**Who it is for**
- We lease end-of-line cells to corrugated-board plants, where people still stack bundles by hand and strain their backs.
- We need a four-axis palletizing robot on a pedestal, with a gripper that clamps each bundle from its sides.
- A unit moves to a new plant every year or two. It is run hard by crews who don't own it and serviced by our own fitters.

**Work to be done**
- Payload: 180 kg at the tool flange, gripper included.
- Bundles: up to 90 kg, 350 to 650 mm wide and 100 to 250 mm high, with loose top sheets.
- 600 bundles an hour over a quarter turn, two shifts a day.
- Pallets: 1,200 x 1,000 mm, top at 150 mm, far edge up to 2.5 m from the robot's centre. Stacks reach 2.0 m above the floor.
- Stations spread over 270 degrees.
- Repeatability: ±1 mm.

**Site and handling**
- Floor space: 1.2 x 1.2 m at most.
- Mass: under 3,000 kg in all. The arm must lift off its pedestal in one piece, under 2,000 kg.
- Indoors, 5 to 40 °C, in board dust.

**Must fit**
- Our control cabinets: 200 V three-phase servo supply, three size 16 B rectangular connectors at the robot's base, compressed air at 6 bar.
- Our other grippers: tool flange to ISO 9409-1-200-6-M12.

**Safety**
- ISO 10218-1; the cell brings its own fence.
- A bundle stays held if power or air fails.

**Volume and cost**
- 300 a year.
- Build cost under 55,000 euros, without cabinet.

**Design reasoning**

**How high the shoulder must stand**

The stack sets the height. Jaws long enough for a 250 mm bundle hang about 745 mm below the tool face. The last bundle of a 2.0 m stack rests at 1,750 mm, so the tool face must rise to 2,495 mm, plus some lift to clear its neighbours. The first bundle needs 895 mm.

I settle on a 1,150 mm lower arm and a 1,600 mm forearm. Bolted to the floor, with the shoulder 750 mm up and the forearm 15 degrees above level, they get the tool face to only 2,324 mm. A 1,500 mm pedestal solves that. On the lowest layer the tool then covers radii from 1.10 to 2.63 m, and the farthest bundle centre lies at 2.36 m.

The pedestal is a 610 x 12 pipe with eight ribs on a 1,000 mm square plinth. The shoulder's peak of 16.7 kN m, with the arm upright, is 14.5 kN at 3.4 m: 49 kN m at the floor. The elbow's peak adds 12.2. The pipe sees about 18 MPa, so stiffness sets its size. Four pads are faced after welding, because welding would pull them out of plane.

**Keeping the bundle level without a motor for it**

A motor and reducer at the wrist could hold the tool level. They would weigh about 33 kg, which is 33 x 9.81 x 1.6 = 0.52 kN m at the elbow, and I have no room for that. Two parallelograms do it instead. The turntable, lower arm, rear link and elbow housing form the first. The elbow housing, forearm, levelling rod and wrist form the second.

The elbow drive could sit low and work through a push rod, but that needs one more link and costs elbow travel. I put it on the elbow housing, which is already the level link. The price is about 160 kg at the top of the lower arm.

Load and wrist ask (180 + 77) x 9.81 x 1.6 = 4.0 kN m of the elbow. The forearm and the levelling rod bring my estimate to about 4.6, against 4.9 rated from a 6 kW motor and a 161:1 cycloidal reducer. That margin decides the forearm's material. Iron of the same walls would weigh 2.7 times as much and use it up, so forearm and wrist are aluminium A356-T6. The lower links are ductile iron.

At full reach the shoulder must hold about 7.55 kN m, and a reducer with the same 6 kW motor gives 5.5. A counterweight 0.6 m behind the axis would need some 720 kg and break the mass limit. Two 15 kN gas springs on the rear link have a lever of 142 mm there and take 30 x 0.142 = 4.26 kN m. With the arm upright their lever is only 25 mm. The drive never holds more than about 3.7 kN m. One motor type now serves both axes, which helps the price.

The links pay for the short elbow housing. Leaned back 46 degrees, their pin lines are 133 mm apart, and the elbow's peak of 12.2 kN m puts 92 kN into them. I design for 106 kN, to cover the weights on the housing. That calls for fork joints with 55 mm pins held in both cheeks and paired 33211 taper roller bearings.

**A waist without play, and with a hole in it**

One large hollow reducer would be simple, but I expect it to be the dearest item on the arm. Two 4 kW motors with small 31:1 reducers walk round a fixed 110-tooth gear instead, and leave the centre free for cables. Their amplifiers push against each other with 3 N m. Without that, 0.2 mm of play at the gear's 275 mm radius becomes 2.4 mm at full reach, and the ±1 mm is lost.

At the waist's peak of 14 kN m the leading pinion carries 27 kN along its pitch circle: 14 / 2 / 0.275 = 25.5, and 1.5 from the bias. That is too much for a small reducer to hold overhung, so the pinion's tip runs in a 22205 spherical roller bearing in its cover.

At full reach I estimate 4,000 kg m² about the waist. The peak torque gives 3.5 rad/s², and a quarter turn at up to 130 deg/s takes about 1.3 s. Two swings leave over 3 s of the 6 s cycle for lifts and jaws.

**Holding a bundle by friction**

Nothing may reach under a bundle that is set on a full layer. Two jaws run on rails, driven by one right-and-left-hand ball screw. Each has rubber pads and clamps with 4,200 N: 2 x 0.6 x 4,200 = 5,040 N of grip. A 90 kg bundle weighs 883 N, and the fastest swing at full reach adds 90 x 2.27² x 3.26 = 1,510 N. A hard stop brings the total to about 2,000 N.

The clamped screw pushes back with 2 x 4,200 x 0.004 / 2π x 0.9 = 4.8 N m. An 8 N m spring-applied brake sits on the screw itself, so even a broken belt doesn't open the jaws. A small air presser holds down the loose top sheets. If air fails, only the presser lets go.

**What 300 a year allows**

Dies don't pay at this volume, and weldments of these shapes need too much fitting. The arm's large pieces are sand castings with 1.5 degrees of draft and 3 mm of stock on machined faces. Pins and their caps are turned. The gripper is milled plate and sawn bar in 6061, with laser-cut stainless facings.

No machining table open to me takes the whole forearm. Its tip is a second casting on a half lap, with six M16, a round dowel and a diamond pin. Reducers, motors, gas springs, slewing ring, rails and bearings are bought.

**Cables, assembly and service**

The harness enters at the connector box, lies loose over 1,100 mm through the waist, and climbs the rear post and rear link. It runs on through the hollow forearm and loops to a slip ring round the gripper's neck. It is one piece from base to slip ring: no plugs to shake loose in between, but a broken wire means relaying it.

The waist is built on a bench and bolted to the pedestal with eight M20. Lower arm, rear link, elbow, forearm and wrist follow. The gas springs go on empty and are charged in place. Waist drives, gripper and harness come last. Two M20 threads in the elbow housing take hoist rings for a move. Reducers have grease inlets and drains, and the pivots use catalogue bearings.

**Check against the brief**

- 180 kg payload: met for the shoulder's drive at rest, with 3.7 of 5.5 kN m. The elbow's 4.6 of 4.9 is an estimate: forearm and wrist must be weighed, once the lap is thicker. Missed by the forearm, whose lap has no margin against fatigue; its life is to be tested.
- Bundles: met. The gripper's estimated 78 kg leaves 102 kg; the pads open from 299 to 739 mm; the presser takes heights from about 45 to 290 mm. Its hold on loose sheets is to be tested.
- 600 an hour: to be tested, once the motors' heat is worked out. Two swings at full reach, with 2.6 s at peak, ask 14 x √(2.6 / 6) = 9.2 kN m rms of the waist, against 5.5 rated. If the pallet's shorter reach doesn't cure that, it needs larger motors.
- Two shifts a day, and moves: not shown. Bearing, gear and screw lives have to be worked out, and the floor for the eight anchors.
- Pallet and stack: met, from 1.10 to 2.63 m on the lowest layer.
- 270 degrees: met, with 320.
- ±1 mm: to be tested.
- Floor space: met, 1.0 x 1.0 m.
- Mass: met by estimate, 2,580 kg in all and 1,600 kg for the arm.
- Dust and temperature: the arm's joints are sealed, but the gripper's ball screw lies open; to be tested.
- Cabinet and air: met, with three 16 B sockets, 200 V motors and a 6 bar presser; the contacts are still to be matched to the cabinet's. Flange: met. It has the six M12 on 200 mm, a 125 mm pilot and a 250 mm rim to h8, so grippers can centre in the one or on the other. A 230 mm rim would save 1.8 kg, but leave a gripper that centres on it 20 mm of play. The flange is blackened, as paint would spoil the fit.
- Bundle held without power or air: the brake holds, with 8 against 4.8 N m, but the grip isn't shown. Behind the locked screw its 5,040 N fall as board and rubber creep. What is left must be measured against the 2,000 N, on dusty board and without the presser; if it falls short, the jaws need springs.
- ISO 10218-1: missed. Every motor has a brake, and axes 1 to 3 have end stops, but too weak ones; the rest is to be assessed with the cell.
- Cost: not costed; it needs quotes to set against the 55,000 euros. Sand castings, the shared motor and the two small waist reducers serve it.

Weak spots, all of them open:
- The forearm's lap is at its fatigue limit by estimate, and a break drops wrist and load. Its tongues must be thickened until they have a safe margin, within the 0.3 kN m that the elbow has to spare. How thick has to be worked out from the stress at the lap's corners and first counterbores, in the room that bolts, harness and folded arm leave. A life test should watch the same places.
- The elbow has no balancing. If weighing shows more than 4.9 kN m, it needs a spring.
- The end buffers hold the drives' peak torque but not a full-speed run; controller and brakes must take that. Axes 1 to 3 need stops that can do it alone without overloading the links: at the waist 4,000 x 2.27² / 2 = 10,300 J, besides the drive's push. Their longer stroke may cost some of the waist's 50 spare degrees and of the reach beyond 2.36 m, but no more. Stroke, force and seats in the castings have to be worked out for each axis.
- Both jaws open together and are about 35 mm thick, so bundles can't be laid tight against each other. The buyer has yet to say what gaps the pallets allow.

The model that follows has neither the thicker lap nor the stronger end stops. I won't release it before both are put right.

design.py (build123d, millimetres) builds the pieces and their assembly, and ends with product, the parts list, where each made piece names the folder of its shop programs. Its other words: bodies: what moves as one, the first standing still; joins: how the copies of a body hold; joints: a tree, each at 0 in the pose drawn; stops: copies that meet at the end of a range; loops: pins that close a linkage; couples: gears, screws, belts and cables; order: each copy with the way it comes from, and how far; show: about six seconds of the product at work; stands: false if it is held, hung or bolted down; mounted: what a wall, door or bench holds; part_of: the larger machine; yearly: how many are made in a year; spec: the ratings, loads, sizes and flows of such a product; drives: what moves each axis; tools: tool points with their payload; harnesses: wires and cables with their ends, holds and runs, cut to length; tolerances: datums, sizes and fits that matter, by piece. Part 1 of 5:

FILE: design.py
"""Four-axis palletizing robot, 180 kg, on its pedestal, with a side-clamp gripper for bundles of board.

Links are drawn as seen from the robot's right: X along the link, Z along the joint axes toward the right.
Base, gear case and turntable are drawn upright, from the base's face; the gripper from the tool face.
"""
import functools
import math
from collections import defaultdict, namedtuple
from contextlib import contextmanager

from build123d import *


# ---- Skeleton
SHOULDER = (275, 750)  # axis 2, from axis 1 and the base's face
LOWER_ARM = 1150
REAR_OFFSET = (-430, 230)  # rear link from the lower arm, at both ends
ELBOW = (0, 260)  # axis 3, from the lower arm's top pin
FOREARM = 1600
ROD_OFFSET = (365, 255)  # levelling rod from the forearm, at both ends
TOOL = (230, -250)  # tool face, from the wrist pin
LEAN, DROOP = 40, 51.5
WAIST_RANGE, LEAN_RANGE, DROOP_RANGE, TOOL_RANGE = (-160, 160), (-46, 95), (-15, 110), (-360, 360)
POST_PIN = (SHOULDER[0] + REAR_OFFSET[0], SHOULDER[1] + REAR_OFFSET[1])
ELBOW_HORN = (ELBOW[0] + ROD_OFFSET[0], ELBOW[1] + ROD_OFFSET[1])

# ---- Shop sizes
DRAFT = math.tan(math.radians(1.5))
STOCK = 3  # on machined faces of castings
LEAD = 1  # lead-in chamfer
EDGE_BREAK, SHEET_BREAK = 0.5, 0.3  # on cut edges that a hand meets: plate, and thin sheet
SEAT_ROUND = 7  # cast on a seat's rim, so that facing leaves its edge blunt
PRINT = 50  # core prints beyond a casting
SLIP = 0.03  # off a pin or small spigot in an H7 bore
TIGHT = 0.04  # off the seat of a pressed ring or shaft
SLIDE = 0.02  # off the journal of a pair of taper roller bearings (g6)
SNUG = 0.01  # on a ball bearing's journal (k5), and off its seat (N7)
SHIM = 1  # DIN 988; its thickness is picked at assembly
CORD, GROOVE = 3, (3, 4, 2.4)  # O-rings; their grooves: from the flange, wide, deep. Squeezed 20%, filled 74%
PILOT_PLAY = 0.08  # off a large spigot
TOOLING = 6.6  # holes for the fixture's screws
CLEAR = {3: 3.4, 4: 4.5, 5: 5.5, 6: 6.6, 8: 9, 10: 11, 12: 13.5, 16: 17.5, 20: 22}  # ISO 273
HEAD = {3: (5.5, 2.5), 4: (7, 3), 5: (8.5, 4), 6: (10, 5), 8: (13, 6), 10: (16, 8), 12: (18, 10), 16: (24, 14), 20: (30, 17)}  # ISO 4762
PITCH = {3: 0.5, 4: 0.7, 5: 0.8, 6: 1, 8: 1.25, 10: 1.5, 12: 1.75, 16: 2, 20: 2.5, 24: 3}

# ---- Motors, reducers and pivots
Ring = namedtuple("Ring", "count circle screw start")
Motor = namedtuple("Motor", "square flange length cap cap_length pilot pilot_length shaft shaft_length key bolts socket")
WAIST_MOTOR = Motor(180, 20, 185, 100, 45, 114.3, 10, 35, 79, 10, Ring(4, 200, 12, 45), 44)
ARM_MOTOR = WAIST_MOTOR._replace(length=235)
WRIST_MOTOR = Motor(130, 14, 190, 86, 42, 110, 10, 24, 55, 8, Ring(4, 145, 8, 45), 28)
GRIP_MOTOR = Motor(80, 8, 165, 62, 28, 70, 3, 19, 40, 6, Ring(4, 90, 5, 45), 22)
Reducer = namedtuple("Reducer", "flange thick pilot deep body output high spigot case_bolts output_bolts pins wall inlet outlet ratio")
WAIST_GEAR = Reducer(190, 25, 145, 25, 146, 110, 78, 40, Ring(8, 168, 10, 22.5), Ring(8, 68, 10, 0), Ring(4, 82, 10, 22.5), 92, None, 67.5, 31)
SHOULDER_GEAR = Reducer(370, 35, 310, 25, 310, 250, 140, 100, Ring(16, 340, 12, 11.25), Ring(14, 156, 16, 0), Ring(4, 216, 16, 45), 50, -112, 13, 171)
ELBOW_GEAR = Reducer(325, 35, 276, 24, 276, 230, 90, 80, Ring(16, 301, 12, 11.25), Ring(16, 180, 16, 11.25), Ring(2, 124, 16, 0), 58, 112, -90, 161)
WRIST_GEAR = Reducer(235, 45, 176, 25, 186, 150, 75, 50, Ring(12, 210, 10, 15), Ring(8, 92, 12, 22.5), Ring(2, 126, 10, 0), 50, 77, -90, 81)
# Grease goes in on a reducer's motor side, passes discs, pins and bearings, and leaves just behind the output seal
PORT_THREAD, PORT_BORE, OUTLET = 12, 6, 20  # a port's thread M10x1 and its bore; the outlet from the output's face
SPIGOT = 8  # length of a reducer's output spigot
# An output's spigot centres what it carries, and one diamond pin clocks it. The bolts hold 1.35 times the drive's peak or more by friction,
# on degreased faces; if a crash makes the joint slip, the drive pins bear before the bolts' shanks do
PINS, PIN_ROOM = {10: 30, 12: 40, 16: 40}, 0.5  # hardened pins: diameter and length; a drive pin's room in its hole
# A diamond pin's head: off its diameter; the half diagonals of its flats, in diameters. Its hole may lie 0.16 too near or too far
DIAMOND_PLAY, DIAMOND = 0.08, (0.4, 0.7)
Pivot = namedtuple("Pivot", "journal root seat width cup cone depth core track seal eye gap flange rim reach bolts screw bolt tail cap")
# Bearings 33211, C0 190 kN. The links' 106 kN, and the couple of their offset, put 126 kN on one of them
BIG = Pivot(55, 2, 100, 35, 27, 35, 47, 86, 70, 10, 160, 5, 110, 14, 36, Ring(4, 90, 8, 45), 20, 16, 52, 10)
SMALL = Pivot(30, 1, 62, 17.25, 14, 16, 27, 53, 40, 7, 66, 4, 72, 10, 36, Ring(4, 56, 6, 45), 16, 10, 7, 24)  # bearings 30206
# The wrist's pin, in bearings 32014. The waist's peak bends it with 2,160 N m: 64 MPa, and 141 in the root's radius, where it endures 280
OVERHUNG = Pivot(70, 1.5, 110, 25, 19, 25, 37, 96, 80, 10, 160, 5, 128, 20, 51, Ring(8, 104, 10, 22.5), 30, 16, 7, 32)
PIN_DISH = 4  # depth of the dish in a pin's flange
FORK_CAP, CAP_FLOAT = 76, 1  # a fork pin's cap, and its room in the cheek's recess
CAP_SPIGOT = (40, 16)  # it sits in the pin's end
FORK_R, FORK_HALF, EYE_R, HORN_R = 73, 130, 68, 46
CROTCH, DEEP_CROTCH = 115, 145

# ---- Pedestal
PLINTH, PLINTH_BEAM = 1000, (100, 200, 10)
PLATE, TOP_PLATE, PLATE_CORNER = 30, 820, 20
SEAT_PAD, PAD_SLOT = (200, 90, 25), 40  # four pads carry the base; they are faced after welding
COLUMN, COLUMN_WALL, COLUMN_HIGH = 610, 12, 1215  # pipe DN 600
RIB, WIDE_RIB, NARROW_RIB = 12, 230, 95
FOOT_HOLE = (450, 300)
VENT = 200
BASE_FACE = PLINTH_BEAM[1] + PLATE + COLUMN_HIGH + PLATE + SEAT_PAD[2]

# ---- Base and waist
BASE_FOOT, FOOT_CORNER, FOOT_THICK, BASE_HOLE, BASE_PAD = 720, 100, 42, (295, 215), 36
BASE_DOWELS, BASE_DOWEL, DOWEL = [(255, 255), (-255, -255)], (16, 60), (12, 40)
DOWEL_DEEP, UNDERSIZE = DOWEL[1] / 2 + 2, 0.03  # the hole that keeps a dowel is reamed undersize
BASE_R, DECK, COLLAR_R, COLLAR_TOP, BASE_WALL = 322, 172, 290, 205, 36
SIDE_PAD = (150, 346)
FLOOR, FLOOR_SEAT, FLOOR_SCREWS = (626, 2), 14, Ring(12, 602, 6, 15)  # closes the base from below, in a rebate
FLOOR_GASKET, FLOOR_GASKET_FITTED = 5, 3.5
NECK, NECK_LOW, NECK_WALL, NECK_FLANGE = 500, 298, 22, 35  # seal track
BASE_BACK, BOX_FRAME, BOX_MID, TUNNEL = -375, (480, 216, 34), 116, (320, 108, -24)
BOX, BOX_EAR, BOX_SHEET, BOX_SEAM = (424, 204, 60), 26, 2, 0.4
GASKET, GASKET_FITTED = 3, 2  # EPDM foam, squeezed by a third
BOX_SCREWS = [(x, y) for x in (-229, 229) for y in (-70, 70)]
SOCKETS, SOCKET_CUT, SOCKET_SCREWS = [(-135, -20), (-80, -20), (-25, -20)], (36, 86), (32, 103)  # size 16 B bulkhead housings
SOCKET_INSERTS = {"Socket X1": "500 V modules for 9 x 40 A (to 10 mm2) and 12 x 10 A", "Socket X2": "500 V modules for 6 x 70 A (to 16 mm2) and 12 x 10 A",
                  "Socket X3": "insert for 40 x 10 A"}
AIR_PORT, EARTH_STUD = (22, -10), (22, -55)
EARTH_SCREW = (30, 72)  # in the base, behind the box
EARTH_BAR, EARTH_BAR_AT, EARTH_WAYS = (120, 12, 12), (-50, 76), (9, 9)  # its terminals and their pitch
BOARD_AT, BOARD, BOARD_HOLES, STANDOFF = (112, 0), (120, 130, 1.6), (108, 118), 10
CELL_HOLDER, CELL_SCREWS = (-26, -42), [(2.75, 6), (49.25, -6)]  # Keystone 2460
SLEW_LOW, SLEW_HIGH, SLEW_STEP, SLEW_BORE, SLEW_RACE = 335, 400, 8, 280, 380
SLEW_OUTER, SLEW_INNER = Ring(16, 436, 16, 0), Ring(16, 328, 16, 11.25)
GEAR_BOLT_SEAT = 385  # the gear's screws go in from above and bear on its counterbores
ACCESS, ACCESS_ANGLE = 20, 128  # two plugs M20x1.5 in the turntable: as the waist turns, a key reaches all sixteen through them
SLEW_PILOT = (396, 5)  # centres the gear on the seal track
MODULE, RING_TEETH, PINION_TEETH, BACKLASH = 5, 110, 24, 0.1  # off the teeth of each gear
PINION_WIDE, PINION_HUB, PINION_STUB = 58, (100, 9), 39
PINION_NECK, PINION_TAIL = (36, 3, 32), 4  # diameter, root radius, the bearing's abutment; the journal beyond the bearing
Spherical = namedtuple("Spherical", "bore outside wide corner roller rollers")
PINION_BEARING, PINION_FIT = Spherical(25, 52, 18, 1, 6.5, 14), 0.015  # spherical roller bearing 22205, on an m6 journal
Circlip = namedtuple("Circlip", "thick groove slot back lug lug_wide gap hole")
PINION_CLIP = Circlip(1.2, 23.9, 1.3, 3, 4.4, 4, 4.2, 2)  # DIN 471 25 x 1.2
DRIVES = [(0, side * MODULE * (RING_TEETH + PINION_TEETH) / 2) for side in (-1, 1)]
CASE_R, CASE_ROOM, CASE_LOW, CASE_FLOOR = 320, 288, 250, 328
LOBE_R, LOBE_STEP, LOBE_ROOM, LOBE_LOW = 124, (94, 348), 76, 300
WAIST_SEAL = (530, 15, 304)  # outside, width, lower face
CASE_BOLT_R, CASE_BOLT_ANGLES, CASE_DOWEL_ANGLES = 303, (36, 56, 124, 146), (46, 226)
COVER_BOLTS, PINION_COVER, COVER_SPIGOT = Ring(4, 98, 8, 45), (120, 22), (70, 18)
COVER_WELL, COVER_FLOAT = (44, 4), 1  # the well's diameter, and its room under the pinion's tip; the room under the bearing
TABLE_R, TABLE_TOP, TABLE_PARTING, BOSS_R, BOSS_TOP = 328, 450, 415, 138, 490
ADAPTER, ADAPTER_SPIGOT, ADAPTER_BOLTS = (260, 80), (200, 12), Ring(4, 232, 12, 0)
ADAPTER_PORT = (22.5, 28)  # the grease inlet: angle and height
LOBE_RIBS = (16, (40, 140))  # radius, angles
TUBE, TUBE_FLANGE, TUBE_BOLTS = (90, 76, 110), (128, 10), Ring(3, 112, 6, 0)
TUBE_SPACER, SPACER_HOLE = (6.4, 9, TUBE_FLANGE[1]), 9.5  # steel spacers keep the screws' preload off the plastic
TUBE_SPIGOT, BOOT = 84, (283, 2, 18)  # the boot's height, wall and cuffs: it closes the tube up to the trunk's clamp
WAIST_NIPPLE = (150, -200)
UPRIGHT_R, UPRIGHT_LEFT, SHOULDER_SEAT, RECESS_R = 192, -120, 25, 162
UPRIGHT_TOOLING = [(45, 505), (135, 570), (200, 505), (335, 505)]
WAIST_STOP, WAIST_LUG = (315, 216), (34, 110, 186)  # the buffers' radius and height; the lug's half widths at tip and root, and its tip
LEAN_STOP, NOSE_LOW = (465, -130, 476), SLEW_HIGH + 9
OVERRUN = 1  # degrees from the end of a range to its stop
# Diameter, height, stud, its length. A drive's peak torque presses a buffer with 19 MPa at most
BUFFER, LEAN_BUFFER, JAW_BUFFER = (60, 40, 12, 20), (75, 50, 12, 20), (30, 40, 8, 16)

# ---- Rear post, rear link and gas springs
POST_SEAT, POST_FOOT, POST_HALF = 455, (-296, -78, 40, 130), 80
POST_BOLTS = [(x, y) for x in range(-274, -105, 56) for y in (-108, 108)]  # M20: 77 kN on the front pair at the elbow's peak
POST_DOWELS, POST_LEDGE = [(-190, -108), (-190, 108)], 91
POST_WINDOW, POST_PANEL = (-165, 580, 38), [(-200, 550, 25), (-132, 550, 25), (-132, 700, 25), (-185, 700, 25)]
PANEL = 6  # depth of a sunk panel in a casting
LOW_TRUNNION, HIGH_TRUNNION = (-145, 820), (490, 135)
TRUNNION, TRUNNION_R, TRUNNION_HALF, TRUNNION_LAND = 40, 45, 158, 45
SPRING_EYE = (45, 56, 95, 108, 26)  # radius, thickness, pin to foot, foot's width and height
THRUST, EYE_FLOAT = (40.2, 60, 3), 0.5  # bronze washers on both sides of an eye
SPRING_SIDE = TRUNNION_HALF + THRUST[2] + (EYE_FLOAT + SPRING_EYE[1]) / 2
TRUNNION_LONG = 2 * (2 * SPRING_SIDE - TRUNNION_HALF)
TRUNNION_CAP = (60, 8)
NEEDLE, EYE_SEAL = (50, 30), 4
BARREL, PISTON_ROD, SPRING_STUD = (84, 330), (40, 220), (24, 36)  # 675 between the eyes when out; the trunnions stand 551 to 669 apart
BELLOWS = (7, 28, 105, 2, 18)  # folds, pitch, outside, wall, cuff
# rows: x, front, back, left, right, corner radius
REAR_ROWS = [(0, -64, 64, -124, 124, 16), (192, -12, 128, -110, 110, 18), (383, 34, 176, -92, 92, 20), (575, 48, 180, -90, 90, 20),
             (767, 36, 160, -91, 91, 20), (958, -6, 116, -110, 110, 18), (LOWER_ARM, -64, 64, -124, 124, 16)]
REAR_WALL, REAR_RIB, RIB_HIGH = 20, 300, 88
CHANNEL = (555, -990, 1148, 68)  # centre and radius of its floor, half its width
WING_PAD, WING_SCREWS = (310, 380, 196, 90), [(327, 68), (363, 68)]  # a bracket for the user's own lines: its pad's ends, face and side
WING, BRACKET = [(310, 48), (380, 48), (380, 100), (315, 190), (300, 260), (155, 315), (130, 280), (225, 215)], 4

# ---- Lower arm
# rows as for the rear link, then the width and depth of the bevels beside the raised panel
ARM_ROWS = [(0, -186, 150, 72, 208, 16, 84, 44), (190, -202, 76, 70, 205, 22, 62, 40), (380, -194, 22, 42, 195, 24, 44, 32), (570, -178, 6, 24, 187, 24, 36, 28),
            (760, -156, 14, 16, 190, 24, 32, 26), (950, -124, 42, -10, 214, 20, 28, 24), (1140, -66, 64, -20, 226, 16, 24, 22)]
ARM_WALL, ARM_PARTING, ARM_FORK = 24, 125, 103
HUB_R, HUB_RIM, HUB_FACE, HUB_FLOOR, HUB_POCKET = 196, 66, 216, 26, 190
HUB_SEAT = SHOULDER_SEAT + SHOULDER_GEAR.high
HUB_COVER, HUB_SCREWS = (222, 3), Ring(6, 206, 6, 0)
ARM_WINDOWS = [(420, -85, 24), (850, -62, -10)]  # for the core: x, y, face
ARM_RIB, ARM_RIB_LINE = 40, [(420, -85, 32), (570, -82, 17), (760, -71, 8), (850, -62, -1), (990, -40, -21)]  # along the left face: its width; x, y, crest
WINDOW_PLUG, HUB_PLUG = (62, 74, 12), (33, 44, 8)  # shank, head, length
LEAN_LUG, LUG_BUFFER = (196, 276, -160, -70, -58), (236, -18)  # the rear stop: x and y from and to, its end; the buffer's x and z

# ---- Elbow housing
DRUM_R, DRUM_LEFT, DRUM_RIGHT, DRUM_ROOM, ELBOW_SEAT, ELBOW_PARTING = 183, -52, 175, 168, 30, 74
MOTOR_BASE, MOTOR_BASE_SCREWS = (310, 24), Ring(8, 292, 8, 22.5)
HORN_RIGHT = 136
ELBOW_WEB, ELBOW_RIGHT = -48, 78  # faces of the rear arm
STOP_R, STOP_ANGLE, STOP_LUG = 225, 80, (32, 35)  # the forearm's stop lug, and its half sizes: 52 MPa at the drive's peak
HORN_PANEL = [(195, 378, 14), (295, 488, 10), (128, 440, 14)]
# Two threads M20 for swivel hoist rings in the top edge. With the lower arm upright, the arm's centre of mass hangs between them, 1.4 m below
HOIST_EDGE, HOIST_HOLES = (167, 108.6), [(-12, -340), (95, 195)]  # the edge from axis 3; the threads across and along it
HOIST_THREAD, HOIST_LAND = 34, (52, 20)  # their depth; a milled seat's length, and its cutter
GALLOWS, GALLOWS_FOOT, GALLOWS_SCREWS = (-211, 50, 490, -150), (-256, -192, 262, 340), [(-224, 349), (-198, 349)]  # x, width, top, tip

# ---- Forearm, levelling rod and wrist
FOREARM_ROWS = [(0, -120, 168, -222, -70, 26), (200, -68, 190, -220, -72, 28), (400, -32, 186, -214, -72, 28), (600, -22, 170, -206, -72, 28),
                (800, -22, 151, -198, -70, 28), (1000, -27, 131, -190, -64, 28), (1200, -36, 110, -182, -46, 26),
                (1400, -49, 88, -174, 6, 24), (FOREARM, -64, 64, -166, 58, 20)]
FOREARM_WALL, TIP_WALL = 22, 15  # the tip has the forearm's wall behind its shoulder only
FOREARM_PARTING, FOREARM_TIP = -122, -172
ROOT_R, ROOT_FACE, ROOT_FLOOR, ROOT_OPENING = 176, -232, 36, 115
ROOT_BLEND, FLOOR_BLEND = 40, 40  # between root and beam; inside, between the root's wall and its floor
WASHERS = {5: (5.3, 10, 1), 6: (6.4, 12, 1.6), 12: (13, 24, 2.5), 16: (17, 30, 3)}  # ISO 7089
LOAD_RING = (146, 214, 8)  # spreads the bolts' preload over the aluminium at 107 MPa
# No table takes the whole forearm, so its tip is a casting of its own on a dowelled half lap
LAP, LAP_GAP, LAP_SEAT = (1230, 1380, -100), 0.5, -154  # its ends and face; the washers' seat
LAP_ROOT, LAP_NOSE, LAP_WALL = 10, 12, 45  # a tongue's radii at its root and its end; the wall behind the forearm's shoulder
LAP_LINE, LAP_FLOOR = [(1255, 32), (1305, 28), (1355, 24)], 30  # both tongues are cored out along this line
LAP_BOLTS, LAP_PINS, LAP_TOOLING = [(x, y + side * 43) for x, y in LAP_LINE for side in (-1, 1)], LAP_LINE[::2], LAP_LINE[1:2]
TIP_MOUTH = 120  # the way to the far bearing
TIP_TOOLING = [*LAP_TOOLING, (1495, 10)]
FOREARM_PADS, PAD_FACE = [(390, 20, 36, 18), (390, 135, 36, 18)], -66  # for the user's valves: x, y, pitch of the threads, radius
FOREARM_CLEAT = (610, 90, -216)
ROOT_SEAT = ELBOW_SEAT - ELBOW_GEAR.high
ROOT_COVER, ROOT_SCREWS = (280, 3), Ring(6, 260, 6, 0)
THROUGH_WINDOW, CABLE_WINDOWS = (815, 64, 90, 38), [(420, 78, 130, 40), (1040, 47, 110, 32)]  # x, y, straight length, radius
WRIST_EYE = HORN_RIGHT - SMALL.eye - OVERHUNG.gap  # near face of the forearm's eye
ROD, ROD_EYE = (60, 40, 4), (44, 80)
WRIST_R, WRIST_TOP, WRIST_SEAT, WELL_R, WRIST_PARTING, CHEEK = 121, 15, -130, 101, 103, 27
WRIST_BLEND = 25  # between drum and cheek
WRIST_BLOCK = (135, 290, -88, 10, -175)  # x from and to, y from and to, left face
WRIST_WINDOW, WRIST_PANEL = (185, -28, 70, 19), [(215, 130, 10), (338, 130, 10), (356, 186, 10), (284, 190, 10)]
FLANGE = (250, WRIST_SEAT - WRIST_GEAR.high - TOOL[1])  # grippers may centre on its rim
TOOL_BOLTS, TOOL_PILOT, TOOL_DOWEL = Ring(6, 200, 12, 30), (125, 8), (100, 0)  # ISO 9409-1-200-6-M12
ZERO_NOTCH = 14  # in the rim, for mastering axis 4

# ---- Cable clamps: x, y, face that they stand on, its side, heading of the cable
Clamp = namedtuple("Clamp", "name bore long high wide screws screw grams")  # DIN 3015-1, groups 5, 3, 2 and 1
TRUNK_CLAMP, ARM_CLAMP = Clamp("Trunk clamp", 32, 71, 58, 30, 52, 60, 80), Clamp("Arm clamp", 22, 50, 36, 30, 33, 40, 40)
FOREARM_CLAMP, SMALL_CLAMP = Clamp("Forearm clamp", 16, 42, 33, 30, 26, 40, 30), Clamp("Small clamp", 12, 37, 27, 30, 20, 30, 18)
CONDUIT_CLAMP, MOTOR_CLAMP = TRUNK_CLAMP._replace(name="Conduit clamp", bore=30), FOREARM_CLAMP._replace(name="Motor clamp", bore=13.5, screw=35)
LEAD_CLAMP = SMALL_CLAMP._replace(name="Lead clamp", bore=8)
EAR = 9  # half the thickness of a cast ear
LEDGE, PILLAR, PILLAR_AT = (-320, -138, 55, 36), (44, 22, 132), (-190, 10, 92)  # in the base; its clamp faces the tunnel
ON_FACE = (0, 0, 0, 1, 0)
POST_CLAMP, POST_TRUNK_CLAMP = (-296, 700, EAR, 1, 90), (-26, 760, -EAR, -1, 90)
REAR_CLAMPS = [(280, 205, EAR, 1, 15), (640, 214, EAR, 1, -5), (900, 168, EAR, 1, -10)]
ELBOW_CLAMP = (-300, 382, ELBOW_PARTING - EAR, -1, 15)
FOREARM_CLAMPS = [(250, 62, -224, -1, 5), (1410, 18, -180, -1, -5)]
WRIST_CLAMP, HOSE_CLAMP = (185, -32, WRIST_BLOCK[4], -1, 15), (318, 172, WRIST_PARTING - CHEEK + PANEL, -1, 95)
STAY, STAY_SCREWS, STAY_CLAMP = (56, 6, -300, -212, -78), [(-285, 285), (-250, 285)], (-110, 285, -256, -1, -45)  # width, thickness, foot, web, tip
HOSE = [(295, 400, 55), (370, 475, 50), (490, 445, 40), (635, 335, 25), (700, 150, 10), (645, 5, 0), (495, -125, 0)]  # the loop at the wrist
STRAP, STRAP_SCREWS = (30, 4), [(262, -25), (262, -55), (262, -330)]  # holds the slip ring's stator

# ---- Gripper
GRIP_NECK, GRIP_NECK_FLANGE, NECK_SPIGOT, NECK_BOLTS = (100, 25, 125), (226, 18), (45, 5), Ring(4, 72, 12, 45)
NECK_DOWELS = NECK_BOLTS._replace(start=0)  # they carry the peak of axis 4
SWIVEL = (170, -36, -100, -123)  # slip ring: diameter, top, joint and bottom
SWIVEL_SOCKET = (190, 0, -42)
CENTRE_PLATE, BAR, BAR_Y = (240, 340, 20), (920, 40, 50), 150
BAR_SEAT, REBATE_Y = 15, BAR_Y - BAR[1] / 2 - 1  # the plate is this thick over the side bars, which lie in rebates
BAR_TOP = -GRIP_NECK[2] - BAR_SEAT
BAR_SCREWS = [(x, y) for x in (-95, 95) for y in (-BAR_Y, BAR_Y)]
SENSORS = [(0, 105), (0, -105)]
RAIL, RAIL_HOLES, CARRIAGE, CARRIAGE_HOLES = (916, 20, 17.5), (15, 60), (92.2, 44, 30, 65.2), (50, 32)  # size 20 profile rail, long carriages
END_PLATE, BAR_END_SCREWS, END_BUFFER = (340, 80, 25), [(-10, -20), (10, -20)], (0, -140)
END_SCREWS = [(side * BAR_Y + y, BAR_TOP + z) for side in (-1, 1) for y, z in BAR_END_SCREWS]
SCREW_Z, SCREW_LEAD, SCREW_END = -178, 4, (14, 5)  # the seats and keys of pulley and brake
BRAKE, BRAKE_DISC, BRAKE_HUB = (103, 49.8, 7), (79, 7), (30, 20)  # on the screw's far end: diameter, length and friction flange
BRAKE_SCREWS, BRAKE_LEAD = Ring(3, 90, 5, 0), (60, 30)  # its lead's angle and height
END_BEARING, MIDDLE_BEARING = (15, 42, 13), (20, 42, 12)  # 6302 and 6004. On three bearings the screw whirls at 9,000 rpm and runs at 3,000
HANGER = (28, 148, 14, 20)  # radius, the foot's length and height, thickness
HANGER_SCREWS = [(0, -65), (0, 65)]  # their threads stay clear of the neck's edge
HANGER_TOP = -GRIP_NECK[2] - CENTRE_PLATE[2] - SCREW_Z
BELT_CENTRES, PULLEYS, BELT_WIDE, PULLEY_GAP = 108.3, (38, 76), 15, 6  # HTD 5M, 24 and 48 teeth
MOTOR_STEP = 10  # the motor is let into its plate
MOTOR_Z = SCREW_Z + BELT_CENTRES
BELT_TAKE_UP = (-4, 2)  # the motor slides down to let the belt on, and up to tighten it
GUARD, GUARD_SCREWS = (46, 32, 2.5), [(y, -140) for y in (-56, 56)]
NUT, NUT_SCREWS, NUT_BLOCK = (36, 40, 62, 10, 44), [(y, z) for y in (-21, 21) for z in (-12, 12)], (40, 84, 103)
BLOCK_AT, BLOCK_SCREWS = 10, [(x, y) for x in (-10, 10) for y in (-32, 32)]  # a nut block, from the outer carriages
CARRIER, CARRIER_TOP = (190, 380, 20), BAR_TOP - BAR[2] - CARRIAGE[2]
CARRIAGE_PITCH, CARRIAGE_SEAT, BLOCK_SEAT = 100, -7, -9  # two carriages on each rail; the seats of the screws
JAW = 345  # the outer carriages, from axis 4
# At either end two buffers take the drive's 57 J and its peak thrust in 17 mm; the carriages have 24 mm of room
JAW_RANGE = (CENTRE_PLATE[0] / 2 + JAW_BUFFER[1] + NUT_BLOCK[0] / 2 - BLOCK_AT, BAR[0] / 2 - JAW_BUFFER[1] - NUT_BLOCK[0] / 2 - BLOCK_AT)
BAND, BAND_X, BAND_SCREWS = (300, 120, 20), 22, (-108, -62, 62, 108)
BAND_TOP = CARRIER_TOP - CARRIER[2]
STILE, STILE_LONG, FOOT = (50, 25), 480, 25
# A toe is a tapered shoe on the inside of a foot. It leads a skewed bundle in, and stays behind the pads: nothing reaches under the board
TOE, TOE_TAPER, TOE_SCREWS = (24, 6), (1.5, 30), [(-13, 15), (13, 15)]  # height and thickness; its tip and angle
FLAT_HEAD = 11.2  # ISO 10642 M5
STILE_Y, STILE_HOLES = 125, [(0, -z) for z in (20, 60, 100)]
GUSSET, GUSSET_Y, GUSSET_SCREWS = (100, 115, 15, 30), (-92, -33, 33, 92), (60, 85)  # length, height, thickness, ends
GRIP_PAD, GRIP_PAD_Y = (100, 350, 6), 95  # rubber, 0.6 of friction on board
FACING, SLOT = 1.5, (20, 130, 465)  # the slot's width and ends, from the band's top
PRESSER, PRESSER_TOP, PRESSER_AT, PRESSER_STROKE = (60, 55, 70, 3), 20, 175, 250
PRESSER_STILE, PRESSER_STILE_Y = 35, GUSSET_Y[2]  # the rear jaw has two middle stiles, with the cylinder and one gusset between them
CYLINDER, PISTON, CYLINDER_LUG = (30, 26), (18, 70), (84, 18, 4)  # a lug lies across each end cap
TIE, TIE_AT, TIE_SCREWS = (56, 30, 4), (0, -461), [(-21, 0), (21, 0)]  # joins the feet of these two stiles
VALVE, VALVE_AT = (44, 70, 22), (-118, 0)  # under the carrier
BAR_CLAMP, JAW_CLAMP = (375, 0, 0, 1, 0), (0, 170, -CARRIER[2], -1, 0)


# ---- Features that many pieces share
LOW = (Align.CENTER, Align.CENTER, Align.MIN)
ORIGIN = [(0, 0)]


def polar(r, angle, at=(0, 0)):
    return (at[0] + r * math.cos(math.radians(angle)), at[1] + r * math.sin(math.radians(angle)))


def around(ring, at=(0, 0)):
    return [polar(ring.circle / 2, ring.start + 360 * k / ring.count, at) for k in range(ring.count)]


def corners(wide, high, at=(0, 0)):
    return [(at[0] + x * wide / 2, at[1] + y * high / 2) for x, y in ((1, -1), (1, 1), (-1, 1), (-1, -1))]


def eight(a, b):
    return corners(2 * a, 2 * b) + corners(2 * b, 2 * a)


def oblong(x0, x1, y0, y1, r):
    return [(x1 - r, y0 + r, r), (x1 - r, y1 - r, r), (x0 + r, y1 - r, r), (x0 + r, y0 + r, r)]


def oval(x, y, straight, r):
    return [(x - straight / 2, y, r), (x + straight / 2, y, r)]


def hollow(a, b, r):
    """The circle that hollows an outline between its circles a and b."""
    span, to_a, to_b = math.dist(a[:2], b[:2]), a[2] + r + 1, b[2] + r + 1
    turn = math.atan2(b[1] - a[1], b[0] - a[0]) - math.acos((span**2 + to_a**2 - to_b**2) / (2 * span * to_a))
    return (*polar(to_a, math.degrees(turn), a), -r)


def belt(circles, z=0, inset=0):
    """The outline of a belt laid anticlockwise round circles (x, y, r); a negative r is a hollow."""
    circles = [(x, y, r - inset) for x, y, r in circles]
    pairs = list(zip(circles, circles[1:] + circles[:1]))
    leaves = [math.degrees(math.atan2(b[1] - a[1], b[0] - a[0]) - math.acos((a[2] - b[2]) / math.dist(a[:2], b[:2]))) for a, b in pairs]
    edges = []
    for k, (a, b) in enumerate(pairs):
        wrap = (leaves[k] - leaves[k - 1]) % 360 - 360 * (a[2] < 0)
        edges.append(Edge.make_three_point_arc(*[(*polar(a[2], leaves[k] - wrap * t, a), z) for t in (1, 0.5, 0)]))
        edges.append(Edge.make_line((*polar(a[2], leaves[k], a), z), (*polar(b[2], leaves[k], b), z)))
    return Wire(edges)


def slab(circles, z0, z1, parting, low=0, high=0):
    """A cast body from z0 to z1, drafted away from the parting; low and high round its two rims."""
    levels = [z0, parting, z1] if z0 < parting < z1 else [z0, z1]
    with BuildPart() as body:
        add(Solid.make_loft([belt(circles, z, abs(z - parting) * DRAFT) for z in levels], ruled=True))
        for end, r in ((0, low), (-1, high)):
            if r:
                fillet(body.edges().group_by(Axis.Z)[end], r)
    return body.part


def boss(at, r, z0, z1, parting, low=0, high=0):
    """A round cast body, drafted and rounded like a slab."""
    levels = [z0, parting, z1] if z0 < parting < z1 else [z0, z1]
    with BuildPart() as body:
        with BuildSketch(Plane.XZ) as half:
            Polygon((0, z0), *[(r - abs(z - parting) * DRAFT, z) for z in levels], (0, z1), align=None)
            for end, edge in ((0, low), (-1, high)):
                if edge:
                    fillet(half.vertices().group_by(Axis.Y)[end].sort_by(Axis.X)[-1], edge)
        revolve(axis=Axis.Z)
    return Pos(*at[:2]) * Rot(0, 0, 200) * body.part


def beam(rows, parting, wall=0):
    """A cast beam lofted through rounded sections; with a wall, the room inside it."""
    with BuildPart() as body:
        for x, y0, y1, z0, z1, r, *bevel in rows:
            y0, y1, z0, z1 = y0 + wall, y1 - wall, z0 + wall, z1 - wall
            under, over = (parting - z0) * DRAFT * 1.3, (z1 - parting) * DRAFT * 1.3
            right = [(y1 - over, z1), (y0 + over, z1)]
            if bevel:
                wide, deep = (size - wall / 3 for size in bevel)
                right = [(y1 - over, z1 - deep), (y1 - wide, z1), (y0 + wide, z1), (y0 + over, z1 - deep)]
            with BuildSketch(Plane.YZ.offset(x)) as section:
                Polygon((y0, parting), (y0 + under, z0), (y1 - under, z0), (y1, parting), *right, align=None)
                fillet([v for v in section.vertices() if abs(v.Y - parting) > 1], max(r - wall, 8))
        loft()
    return body.part


def blend(part, r):
    """Rounds the corner that the last body made with the casting."""
    fillet(part.edges(Select.NEW), r)


def break_edges(plate, size=EDGE_BREAK):
    """Chamfers a plate all round, on both faces."""
    chamfer(plate.edges().filter_by(Plane.XY), size)


def turned(*profile, mode=Mode.ADD):
    """Revolves a closed profile of (diameter, z) about Z."""
    with BuildSketch(Plane.XZ) as half:
        Polygon(*[(d / 2, z) for d, z in profile], align=None)
    revolve(half.sketch, axis=Axis.Z, mode=mode)


def rounds(points, d, z0, z1, on=Plane.XY, mode=Mode.ADD):
    with Locations(*[on.location * Pos(x, y, min(z0, z1)) for x, y in points]):
        Cylinder(d / 2, abs(z1 - z0), align=LOW, mode=mode)


def holes(points, d, z0, z1, on=Plane.XY):
    rounds(points, d, z0, z1, on, Mode.SUBTRACT)


def block(x0, x1, y0, y1, z0, z1, mode=Mode.ADD):
    with Locations(((x0 + x1) / 2, (y0 + y1) / 2, (z0 + z1) / 2)):
        Box(abs(x1 - x0), abs(y1 - y0), abs(z1 - z0), mode=mode)


def bore(points, d, mouth, floor, on=Plane.XY):
    """A bore with a lead-in at its mouth."""
    out = math.copysign(LEAD, mouth - floor)
    with BuildPart() as cutter:
        turned((0, floor), (d, floor), (d, mouth - out), (d + 3 * LEAD, mouth + out / 2), (0, mouth + out / 2))
    add([on.location * Pos(*at) * cutter.part for at in points], mode=Mode.SUBTRACT)


def sunk(screw):
    return HEAD[screw][0] + 2


def sunk_holes(points, screw, face, seat, end, on=Plane.XY):
    """Counterbored holes: the heads go in at the face and bear on the seat."""
    holes(points, CLEAR[screw], face, end, on)
    holes(points, sunk(screw), face, seat, on)


def thread_depth(screw):
    return 2 * screw + 4


def pin_depth(d):
    return PINS[d] / 2 + 2


def pin_sizes(ring):
    """Places and diameters of the holes that go over an output's pins: the diamond pin's, then the others."""
    first, *others = around(ring)
    return [([first], ring.screw), (others, ring.screw + PIN_ROOM)]


def pin_holes(ring, face, side):
    for points, d in pin_sizes(ring):
        holes(points, d, face, face + side * pin_depth(ring.screw))


def stud_depth(buffer):
    return buffer[3] + 3


def stud_holes(seats, buffer):
    for seat in seats:
        holes(ORIGIN, buffer[2], 1, -stud_depth(buffer), seat)


def drafted(frame, at, side, pull):
    """The plane of a cast wall at a point of the frame: it looks along Y to this side, and leans back along Z toward the pull."""
    return Plane(frame * Plane(at, x_dir=(1, 0, 0), z_dir=(0, side, pull * DRAFT)).location)


def eye_seats(at, pivot, near):
    """Two seats, back to back, each for a taper roller bearing and its seal."""
    bore([at], pivot.seat - TIGHT, near, near - pivot.depth)
    bore([at], pivot.seat - TIGHT, near - pivot.eye, near - pivot.eye + pivot.depth)


def pin_seat(at, pivot, near, face, end):
    """Recess, bore and tapped holes for a flanged pin."""
    seat = near + pivot.reach
    bore([at], pivot.flange + 2, face, seat)
    bore([at], pivot.track, seat, end)
    holes(around(pivot.bolts, at), pivot.bolts.screw, seat, seat - thread_depth(pivot.bolts.screw))


def groove_edges(side):
    """The two sides of an O-ring's groove, in a spigot that points along Z this way from z = 0."""
    return side * GROOVE[0], side * (GROOVE[0] + GROOVE[1])


def groove_root(seat):
    return seat - 2 * GROOVE[2]


def ring_groove(seat, side):
    near, far = groove_edges(side)
    turned((groove_root(seat), near), (seat, near), (seat, far), (groove_root(seat), far), mode=Mode.SUBTRACT)


def motor_thread(gear):
    """Face and floor of a motor's tapped holes: they are blind, and stop short of the grease."""
    return -gear.wall, -gear.wall + min(gear.wall - gear.deep - 7, 24)


def radial(r, angle, z):
    """The plane on a round wall, which looks outward."""
    return Plane((*polar(r, angle), z), z_dir=polar(1, angle))


def grease_port(face, deep):
    holes(ORIGIN, 10, 0, -PORT_THREAD, face)
    holes(ORIGIN, PORT_BORE, 0, -deep, face)


def motor_pad(motor):
    return round(1.42 * motor.square)


def reducer_seat(on, gear, face, deep):
    holes(ORIGIN, face, 0, STOCK + 1, on)
    bore(ORIGIN, gear.pilot, 0, -deep, on)
    holes(around(gear.case_bolts), gear.case_bolts.screw, 0, -thread_depth(gear.case_bolts.screw), on)


def drive_seats(on, gear, motor, face):
    """Seats for a reducer on the plane, and for its motor behind the wall."""
    reducer_seat(on, gear, face, gear.deep)
    holes(ORIGIN, motor_pad(motor), -gear.wall, -gear.wall - STOCK - 1, on)
    bore(ORIGIN, motor.pilot, -gear.wall, -gear.deep, on)
    holes(around(motor.bolts), motor.bolts.screw, *motor_thread(gear), on)
    holes([(0, gear.inlet)], 10, -gear.wall, -gear.deep, on)


def clamp_screws(spot, clamp=ARM_CLAMP):
    return [polar(clamp.screws / 2, spot[4] + turn, spot) for turn in (-90, 90)]


def clamp_holes(spots, clamp=ARM_CLAMP, deep=2 * EAR):
    for spot in spots:
        holes(clamp_screws(spot, clamp), 6, spot[2], spot[2] - spot[3] * deep)


def clamp_ear(spot, root, clamp=ARM_CLAMP):
    """A cast ear for a cable clamp; root is the direction in which the casting lies."""
    middle = spot[2] - spot[3] * EAR
    circles = [(*spot[:2], clamp.long / 2 + 6), (*polar(clamp.long / 2 + 4, root, spot), clamp.long / 2 + 2)]
    return slab(circles, middle - EAR, middle + EAR, middle, 2, 2)


def clamp_pad(spot):
    """A level pad for a cable clamp on a link's left face."""
    return slab([(*at, 20) for at in clamp_screws(spot, FOREARM_CLAMP)], spot[2], spot[2] + 18, spot[2] + 18, 3)


def tooth_outline(teeth):
    """Involute teeth of 20 degrees, the first one on +X."""
    pitch, pressure = MODULE * teeth / 2, math.radians(20)
    base, root, tip = pitch * math.cos(pressure), pitch - 1.25 * MODULE, pitch + MODULE

    def half(r):
        roll = math.acos(min(base / r, 1))
        return math.degrees((math.pi * MODULE / 2 - BACKLASH) / (2 * pitch) + math.tan(pressure) - pressure - math.tan(roll) + roll)

    radii, flare, edges = [max(base, root), pitch, tip], math.degrees(0.38 * MODULE / root) * (base > root), []
    for k in range(teeth):
        mid = 360 * k / teeth
        for side in (-1, 1):
            edges.append(Edge.make_three_point_arc(*[polar(r, mid + side * half(r)) for r in radii]))
            if base > root:
                rounded = [(root, flare), (root + 0.15 * MODULE, 0.3 * flare), (base, 0)]
                edges.append(Edge.make_three_point_arc(*[polar(r, mid + side * (half(r) + out)) for r, out in rounded]))
        edges.append(Edge.make_line(polar(tip, mid - half(tip)), polar(tip, mid + half(tip))))
        edges.append(Edge.make_line(polar(root, mid + half(root) + flare), polar(root, mid + 360 / teeth - half(root) - flare)))
    return Face(Wire(edges))


# ---- Base
BOX_FACE = Plane((BASE_BACK, 0, BOX_MID), x_dir=(0, -1, 0), z_dir=(-1, 0, 0))
STOP_SEAT = WAIST_LUG[0] + BUFFER[1]
LUG_AT_STOPS = [(side * (180 - WAIST_RANGE[1] - OVERRUN), side) for side in (-1, 1)]
WAIST_STOPS = [drafted(Rot(0, 0, angle), (WAIST_STOP[0], -side * STOP_SEAT, WAIST_STOP[1]), side, 1) for angle, side in LUG_AT_STOPS]
LEDGE_WAYS = [(x, y) for x, y in around(SLEW_INNER) if x < LEDGE[1] and abs(y) < LEDGE[2]]  # for the screws of the slewing ring
PILLAR_FACE = Plane(PILLAR_AT, x_dir=polar(1, -60), z_dir=polar(1, 210))
EARTH_BAR_SCREWS = [(EARTH_BAR_AT[0] + side * (EARTH_BAR[0] / 2 - 8), EARTH_BAR_AT[1]) for side in (-1, 1)]
BASE_PARTING = 8


@functools.cache
def base_skin():
    half, low, inset = BASE_FOOT / 2 - 40, BASE_PARTING, STOP_SEAT - (WAIST_STOP[1] - 20) * DRAFT + 10
    stop = [(*polar(inset, angle - side * 90, polar(r, angle)), 10) for angle, side in LUG_AT_STOPS for r in (340, 238)[::side]]
    foot = sorted(eight(half, half - FOOT_CORNER), key=lambda p: math.atan2(p[1], p[0]))
    bolts = eight(*BASE_HOLE)
    with BuildPart() as skin:
        add(boss((0, 0), BASE_R, 20, DECK, 20, high=14))
        add(slab([(*at, 40) for at in foot], 4, FOOT_THICK + STOCK, low, high=8))
        blend(skin, 16)
        add(boss((0, 0), COLLAR_R, DECK - 5, COLLAR_TOP, DECK - 5, high=6))
        blend(skin, 6)
        add(boss((0, 0), NECK / 2 + 2 * STOCK, COLLAR_TOP - 5, SLEW_LOW + SLEW_PILOT[1] + STOCK, COLLAR_TOP - 5))
        blend(skin, 8)
        add(slab(oblong(-SIDE_PAD[0], SIDE_PAD[0], -SIDE_PAD[1], SIDE_PAD[1], 30), 20, DECK - 20, 20, high=8))  # side pads
        blend(skin, 10)
        add(slab(oblong(BASE_BACK + 6, -200, -TUNNEL[0] / 2 - 22, TUNNEL[0] / 2 + 22, 12), low, DECK - 3, low, high=5))  # cable tunnel
        add(slab(stop, 20, WAIST_STOP[1] + BUFFER[0] / 2, 20, high=3))  # stop block
        add([slab([(*a, BASE_PAD), (*b, BASE_PAD)], -STOCK, low - 1, low) for a, b in zip(bolts, bolts[4:])])
        with BuildSketch(BOX_FACE):
            RectangleRounded(*BOX_FRAME[:2], 10)
        extrude(amount=-BOX_FRAME[2])
    return skin.part

@functools.cache
def base_core():
    under, wide, narrow, rebate = SLEW_LOW - NECK_FLANGE, 2 * (BASE_R - BASE_WALL), NECK - 2 * NECK_WALL, FLOOR[0] + 2 * STOCK
    with BuildPart() as core:
        turned((0, -PRINT), (rebate - 4, -PRINT), (rebate, FLOOR_SEAT), (wide, FLOOR_SEAT), (wide - 6, DECK - 30), (narrow + 8, DECK + 8),
               (narrow, under), (SLEW_RACE, under), (SLEW_RACE - 5, SLEW_LOW + PRINT), (0, SLEW_LOW + PRINT))
        add(slab(oblong(-118, 118, -314, 314, 30), 44, DECK - 50, 44, 8, 8))
        with BuildSketch(BOX_FACE.offset(10)):
            with Locations((0, TUNNEL[2])):
                RectangleRounded(*TUNNEL[:2], 20)
        extrude(amount=-190)
        add(slab(oblong(*LEDGE[:2], -LEDGE[2], LEDGE[2], 12), FLOOR_SEAT, LEDGE[3], FLOOR_SEAT), mode=Mode.SUBTRACT)
        with Locations(PILLAR_FACE * Pos(0, LEDGE[3] - PILLAR_AT[2])):
            Box(PILLAR[0], PILLAR[2] - LEDGE[3], PILLAR[1], align=(Align.CENTER, Align.MIN, Align.MAX), mode=Mode.SUBTRACT)
    return core.part


def make_base():
    with BuildPart() as base:
        add(base_skin())
        add(base_core(), mode=Mode.SUBTRACT)
        holes(ORIGIN, 2 * BASE_FOOT, 0, -STOCK)
        pilot, top = SLEW_PILOT[0] - PILOT_PLAY, SLEW_LOW + SLEW_PILOT[1]
        turned((0, top), (pilot - 2 * LEAD, top), (pilot, top - LEAD), (pilot, SLEW_LOW), (NECK - 2 * LEAD, SLEW_LOW), (NECK, SLEW_LOW - LEAD),
               (NECK, NECK_LOW), (NECK + 20, NECK_LOW), (NECK + 20, top + 5), (0, top + 5), mode=Mode.SUBTRACT)
        holes(around(SLEW_OUTER), 16, SLEW_LOW, SLEW_LOW - NECK_FLANGE)
        holes(LEDGE_WAYS, HEAD[16][0] + 1, 0, LEDGE[3])
        holes(around(FLOOR_SCREWS), 6, FLOOR_SEAT, FLOOR_SEAT + thread_depth(6))
        sunk_holes(eight(*BASE_HOLE), 20, FOOT_THICK + STOCK, FOOT_THICK, 0)
        holes(BASE_DOWELS, BASE_DOWEL[0], 0, FOOT_THICK + STOCK)
        holes(BOX_SCREWS, 6, 0, -thread_depth(6), BOX_FACE)
        holes([EARTH_SCREW], 8, 0, -thread_depth(8), BOX_FACE)
        holes(EARTH_BAR_SCREWS, 6, 0, -thread_depth(6), BOX_FACE)
        holes(clamp_screws(ON_FACE, TRUNK_CLAMP), 6, 0, -PILLAR[1], PILLAR_FACE)
        stud_holes(WAIST_STOPS, BUFFER)
    return base.part


def make_base_floor():
    return round_cover(*FLOOR, FLOOR_SCREWS)


def make_floor_gasket():
    return round_cover(FLOOR[0], FLOOR_GASKET, FLOOR_SCREWS, 2 * FLOOR_SCREWS.circle - FLOOR[0])


# ---- Gear case: turns with the turntable, and holds the grease round the waist gear
CASE_BOLTS = [polar(CASE_BOLT_R, side * angle) for angle in CASE_BOLT_ANGLES for side in (-1, 1)]
CASE_DOWELS = [polar(CASE_BOLT_R, angle) for angle in CASE_DOWEL_ANGLES]
CASE_TOP = SLEW_HIGH + STOCK
SEAL_FLOOR = WAIST_SEAL[2] + WAIST_SEAL[1]


@functools.cache
def gear_case_skin():
    half, root, tip = WAIST_LUG
    flank = [(half + (z - WAIST_STOP[1]) * DRAFT, z) for z in (tip, CASE_LOW + 2)] + [(root, CASE_TOP)]
    with BuildPart() as lug:
        with BuildSketch(Plane.YZ):
            Polygon(*flank, *[(-y, z) for y, z in flank[::-1]], align=None)
        extrude(amount=-2 * CASE_R)
        add(boss((0, 0), CASE_R + 20, tip, CASE_TOP, CASE_TOP, low=3), mode=Mode.INTERSECT)
    with BuildPart() as skin:
        add(boss((0, 0), CASE_R, CASE_LOW, CASE_TOP, CASE_TOP, low=18))
        add([boss(at, LOBE_R, LOBE_STEP[1], CASE_TOP, CASE_TOP, low=14) for at in DRIVES])
        blend(skin, 10)
        add([boss(at, LOBE_STEP[0], LOBE_LOW - STOCK, LOBE_STEP[1] + 5, CASE_TOP, low=14) for at in DRIVES])
        add(lug.part)
        add(boss((0, 0), CASE_ROOM + 5, tip - 1, LOBE_LOW - STOCK, tip - 1), mode=Mode.SUBTRACT)
        add([boss(at, PINION_COVER[0] / 2 + 12, CASE_LOW - 1, LOBE_LOW - STOCK, CASE_LOW - 1) for at in DRIVES], mode=Mode.SUBTRACT)
    return skin.part


@functools.cache
def gear_case_core():
    seat, top = WAIST_SEAL[0] - 2 * STOCK, CASE_TOP + PRINT
    with BuildPart() as core:
        turned((0, CASE_LOW), (seat - 4, CASE_LOW), (seat, SEAL_FLOOR - STOCK), (NECK + 12, SEAL_FLOOR - STOCK), (NECK + 12, CASE_FLOOR), (0, CASE_FLOOR))
        add(boss((0, 0), CASE_ROOM, CASE_FLOOR, top, CASE_TOP))
        add([boss(at, LOBE_ROOM, CASE_FLOOR, top, CASE_TOP) for at in DRIVES])
        add([boss(at, COVER_SPIGOT[0] / 2, CASE_LOW, CASE_FLOOR + 1, CASE_TOP) for at in DRIVES])
    return core.part


def make_gear_case():
    with BuildPart() as case:
        add(gear_case_skin())
        add(gear_case_core(), mode=Mode.SUBTRACT)
        holes(ORIGIN, 4 * CASE_R, SLEW_HIGH, CASE_TOP)
        holes(DRIVES, PINION_COVER[0] + 4, LOBE_LOW - STOCK, LOBE_LOW)
        bore(DRIVES, COVER_SPIGOT[0], LOBE_LOW, CASE_FLOOR)
        bore(ORIGIN, WAIST_SEAL[0], LOBE_LOW - STOCK, SEAL_FLOOR)
        holes([at for drive in DRIVES for at in around(COVER_BOLTS, drive)], 8, LOBE_LOW, CASE_FLOOR)
        holes(CASE_BOLTS, 12, SLEW_HIGH, SLEW_HIGH - thread_depth(12))
        holes(CASE_DOWELS, DOWEL[0] - UNDERSIZE, SLEW_HIGH, SLEW_HIGH - DOWEL_DEEP)
    return case.part


# ---- Turntable
SIDE = Plane.XZ
SHOULDER_FACE = Plane(SIDE.from_local_coords((*SHOULDER, SHOULDER_SEAT)), SIDE.x_dir, SIDE.z_dir)
RELIEF = (SLEW_RACE + 14, 2 * CASE_ROOM - 8)  # unmachined ring over the waist gear
CASE_BOLT_SEAT = TABLE_TOP - 5
ACCESS_HOLES, ACCESS_SEAT = [polar(SLEW_OUTER.circle / 2, side * ACCESS_ANGLE) for side in (-1, 1)], ACCESS + 7
LEAN_SEAT = Plane(Pos(LEAN_STOP) * Rot(0, LEAN_RANGE[1] + OVERRUN - 90, 0))
LUG_SEAT = drafted(Pos(), (LUG_BUFFER[0], LEAN_LUG[3] - (ARM_PARTING - LUG_BUFFER[1]) * DRAFT, LUG_BUFFER[1]), 1, -1)  # on the lower arm


@functools.cache
def turntable_plate():
    low, bevel, (x0, x1, _, half) = SLEW_HIGH - STOCK, STOCK + LEAD, POST_FOOT
    with BuildPart() as rim:  # the lower rim is cast with a bevel, so that facing leaves its edge broken
        rounds(ORIGIN, 4 * TABLE_R, low, low + bevel)
        for at, r in (((0, 0), TABLE_R), *((drive, BOSS_R) for drive in DRIVES)):
            with Locations((*at, low)):
                Cone(r - bevel, r, bevel, align=LOW, mode=Mode.SUBTRACT)
    with BuildPart() as plate:
        add(boss((0, 0), TABLE_R, low, TABLE_TOP, TABLE_PARTING, high=8))
        add(slab([(*LEAN_STOP[:2], 62), (365, 95, 40), (290, 100, 40), (280, -128, 40)], NOSE_LOW, TABLE_TOP - 2, TABLE_PARTING, 4, 8))  # nose
        blend(plate, 10)
        add([boss(at, BOSS_R, low, BOSS_TOP + STOCK, TABLE_PARTING, high=SEAT_ROUND) for at in DRIVES])
        blend(plate, 10)
        add(slab(oblong(x0, x1, -half, half, 24), TABLE_TOP - 9, POST_SEAT + STOCK, TABLE_TOP - 9, high=SEAT_ROUND))
        with Locations(LEAN_SEAT):
            Cone(LEAN_BUFFER[0] / 2 + 7, LEAN_BUFFER[0] / 2 + 1, 40, align=(Align.CENTER, Align.CENTER, Align.MAX))
        blend(plate, 4)
        add([boss(polar(BOSS_R - 8, math.copysign(angle, at[1]), at), LOBE_RIBS[0], SLEW_HIGH + 2, BOSS_TOP - 3, TABLE_PARTING, 3, 3)
             for at in DRIVES for angle in LOBE_RIBS[1]])
        add(rim.part, mode=Mode.SUBTRACT)
        turned((RELIEF[0], low), (RELIEF[0] + 8, low + 10), (RELIEF[1] - 8, low + 10), (RELIEF[1], low), mode=Mode.SUBTRACT)
        add(boss((0, 0), SLEW_BORE / 2 + STOCK, SLEW_HIGH - SLEW_STEP, low + 1, low + 1))
        add(boss((0, 0), SLEW_BORE / 2 - 18, SLEW_HIGH - SLEW_STEP, SLEW_HIGH + 10, SLEW_HIGH - SLEW_STEP, high=6), mode=Mode.SUBTRACT)
    return plate.part


@functools.cache
def turntable_upright():
    gear, right, foot = SHOULDER_GEAR, SHOULDER_SEAT + STOCK, TABLE_TOP - 12
    face, tip = LUG_SEAT.origin.Y + LEAN_BUFFER[1] + 10 - (LUG_BUFFER[1] - LEAN_LUG[4]) * DRAFT, LEAN_LUG[1] - 6
    with BuildPart() as horn:  # the rear stop; its top is level with the upright's, and the piece stands on both when it is milled
        outline = [(150, face, 10), (tip, face, 10), (tip, face + 35, 10), (150, 115, 10)]
        add(Pos(*SHOULDER) * Rot(0, 0, 90 - LEAN_RANGE[0] + OVERRUN) * slab(outline, LEAN_LUG[4], SHOULDER_SEAT - 8, LEAN_LUG[4], 4, 4))
        block(0, SHOULDER[0], foot, SHOULDER[1] + UPRIGHT_R + 2, UPRIGHT_LEFT, right, Mode.INTERSECT)
    with BuildPart() as pocket:
        add(slab([(128, foot + 34, 20), (350, foot + 34, 20), (395, 660, 20), (132, 660, 20)], UPRIGHT_LEFT + 28, right, right, low=8))
        add(boss(SHOULDER, UPRIGHT_R - 4, UPRIGHT_LEFT, right, right), mode=Mode.SUBTRACT)
    with BuildPart() as upright:
        add(slab([(*SHOULDER, UPRIGHT_R + 2), (92, foot, 14), (380, foot, 14)], UPRIGHT_LEFT, SHOULDER_SEAT - 6, -40, low=10))
        add(boss(SHOULDER, UPRIGHT_R - 5, 0, right, 0))
        add(slab([(*SHOULDER, UPRIGHT_R - 14), (-5, foot, 12), (200, foot, 12)], UPRIGHT_LEFT + 3, UPRIGHT_LEFT + 28, UPRIGHT_LEFT + 15, 5, 5))  # web
        add(horn.part)
        add(pocket.part, mode=Mode.SUBTRACT)
        add(boss(SHOULDER, RECESS_R, UPRIGHT_LEFT - 5, SHOULDER_SEAT - gear.wall - STOCK, UPRIGHT_LEFT - 5, high=12), mode=Mode.SUBTRACT)
        add(boss(SHOULDER, gear.pilot / 2 - STOCK, right - gear.deep, right, right), mode=Mode.SUBTRACT)
        holes([SHOULDER], ARM_MOTOR.pilot - 2 * STOCK, right, UPRIGHT_LEFT)
    return SIDE.location * upright.part


def turntable_cores():
    low, high = SLEW_HIGH - PRINT, BOSS_TOP + PRINT
    return [*(boss(at, ADAPTER_SPIGOT[0] / 2 - 2, low, high, TABLE_PARTING) for at in DRIVES), boss((0, 0), TUBE[0] / 2 + 2, low, high, TABLE_PARTING)]


def make_turntable():
    with BuildPart() as table:
        add(turntable_plate())
        add(turntable_upright())
        add(turntable_cores(), mode=Mode.SUBTRACT)
        spigot, end = SLEW_BORE - PILOT_PLAY, SLEW_HIGH - SLEW_STEP
        turned((spigot, SLEW_HIGH), (spigot, end + LEAD), (spigot - 2 * LEAD, end), (4 * TABLE_R, end), (4 * TABLE_R, SLEW_HIGH), mode=Mode.SUBTRACT)
        holes(around(SLEW_INNER), 16, SLEW_HIGH, SLEW_HIGH + 30)
        holes(DRIVES, 2 * BOSS_R + 2, BOSS_TOP, BOSS_TOP + STOCK)
        bore(DRIVES, ADAPTER_SPIGOT[0], BOSS_TOP, SLEW_HIGH)
        holes([at for drive in DRIVES for at in around(ADAPTER_BOLTS, drive)], 12, BOSS_TOP, BOSS_TOP - thread_depth(12))
        block(*POST_FOOT[:2], -POST_FOOT[3], POST_FOOT[3], POST_SEAT, POST_SEAT + STOCK, Mode.SUBTRACT)
        holes(POST_BOLTS, 20, end, POST_SEAT)
        holes(CASE_BOLTS, CLEAR[12], TABLE_TOP, SLEW_HIGH)
        bore(CASE_BOLTS, sunk(12), TABLE_TOP, CASE_BOLT_SEAT)
        bore(ACCESS_HOLES, ACCESS_SEAT, TABLE_TOP, CASE_BOLT_SEAT)
        holes(ACCESS_HOLES, ACCESS, TABLE_TOP, SLEW_HIGH)
        holes(CASE_DOWELS, DOWEL[0], SLEW_HIGH, SLEW_HIGH + DOWEL_DEEP)
        holes(POST_DOWELS, DOWEL[0] - UNDERSIZE, POST_SEAT, POST_SEAT - DOWEL_DEEP)
        holes(around(TUBE_BOLTS), 6, TABLE_TOP, TABLE_TOP - thread_depth(6))
        holes([WAIST_NIPPLE], 10, TABLE_TOP, SLEW_HIGH)
        stud_holes([LEAN_SEAT], LEAN_BUFFER)
        drive_seats(SHOULDER_FACE, SHOULDER_GEAR, ARM_MOTOR, 2 * UPRIGHT_R - 8)
        holes(UPRIGHT_TOOLING, TOOLING, UPRIGHT_LEFT, UPRIGHT_LEFT + 30, SIDE)
    return table.part


# ---- Rear post
def trunnion_core(at):
    land, end = TRUNNION_HALF - TRUNNION_LAND, TRUNNION_HALF + PRINT
    with BuildPart() as core:
        add(boss(at, TRUNNION / 2, -end, end, 0))
        add(boss(at, TRUNNION / 2 + 5, -land, land, 0))
    return core.part


def trunnion_bores(at):
    for side in (-1, 1):
        holes([at], 2 * TRUNNION_R + 16, side * TRUNNION_HALF, side * (TRUNNION_HALF + STOCK))
        bore([at], TRUNNION - TIGHT, side * TRUNNION_HALF, side * (TRUNNION_HALF - TRUNNION_LAND - 1))


@functools.cache
def post_skin():
    x0, x1, thick, half = POST_FOOT
    panel = slab(POST_PANEL, POST_HALF - PANEL, POST_HALF + 1, POST_HALF + 1, low=4)
    with BuildPart() as skin:
        add(slab([(*POST_PIN, EYE_R), (x0 + 40, POST_SEAT + 28, 24), (x1 - 34, POST_SEAT + 28, 24)], -POST_HALF, POST_HALF, 0, 10, 10))
        add(slab(oblong(x0, x1, POST_SEAT - 2 * STOCK, POST_SEAT + thick + 2 * STOCK, 6), -half, half, 0))
        blend(skin, 10)
        add(boss(LOW_TRUNNION, TRUNNION_R, -TRUNNION_HALF - STOCK, TRUNNION_HALF + STOCK, 0, 6, 6))
        blend(skin, 10)
        add([clamp_ear(POST_CLAMP, 0), clamp_ear(POST_TRUNK_CLAMP, 180, TRUNK_CLAMP)])
        blend(skin, 6)
        add([panel, panel.mirror(Plane.XY)], mode=Mode.SUBTRACT)
    return skin.part


@functools.cache
def post_cores():
    x0, x1, thick, half = POST_FOOT
    with BuildPart() as room:
        add(slab([(POST_PIN[0] - 6, POST_PIN[1] - 120, 52), (x0 + 62, POST_SEAT + 52, 20), (x1 - 52, POST_SEAT + 52, 20)], -60, 60, 0, 8, 8))
        add(boss(POST_WINDOW, POST_WINDOW[2], -POST_HALF - PRINT, POST_HALF + PRINT, 0))
        add(trunnion_core(LOW_TRUNNION))
    return [room.part, boss(POST_PIN, BIG.core / 2 + 1, -POST_HALF - PRINT, POST_HALF + PRINT, 0)]


POST_BOTTOM = Plane((0, POST_SEAT, 0), x_dir=(1, 0, 0), z_dir=(0, -1, 0))
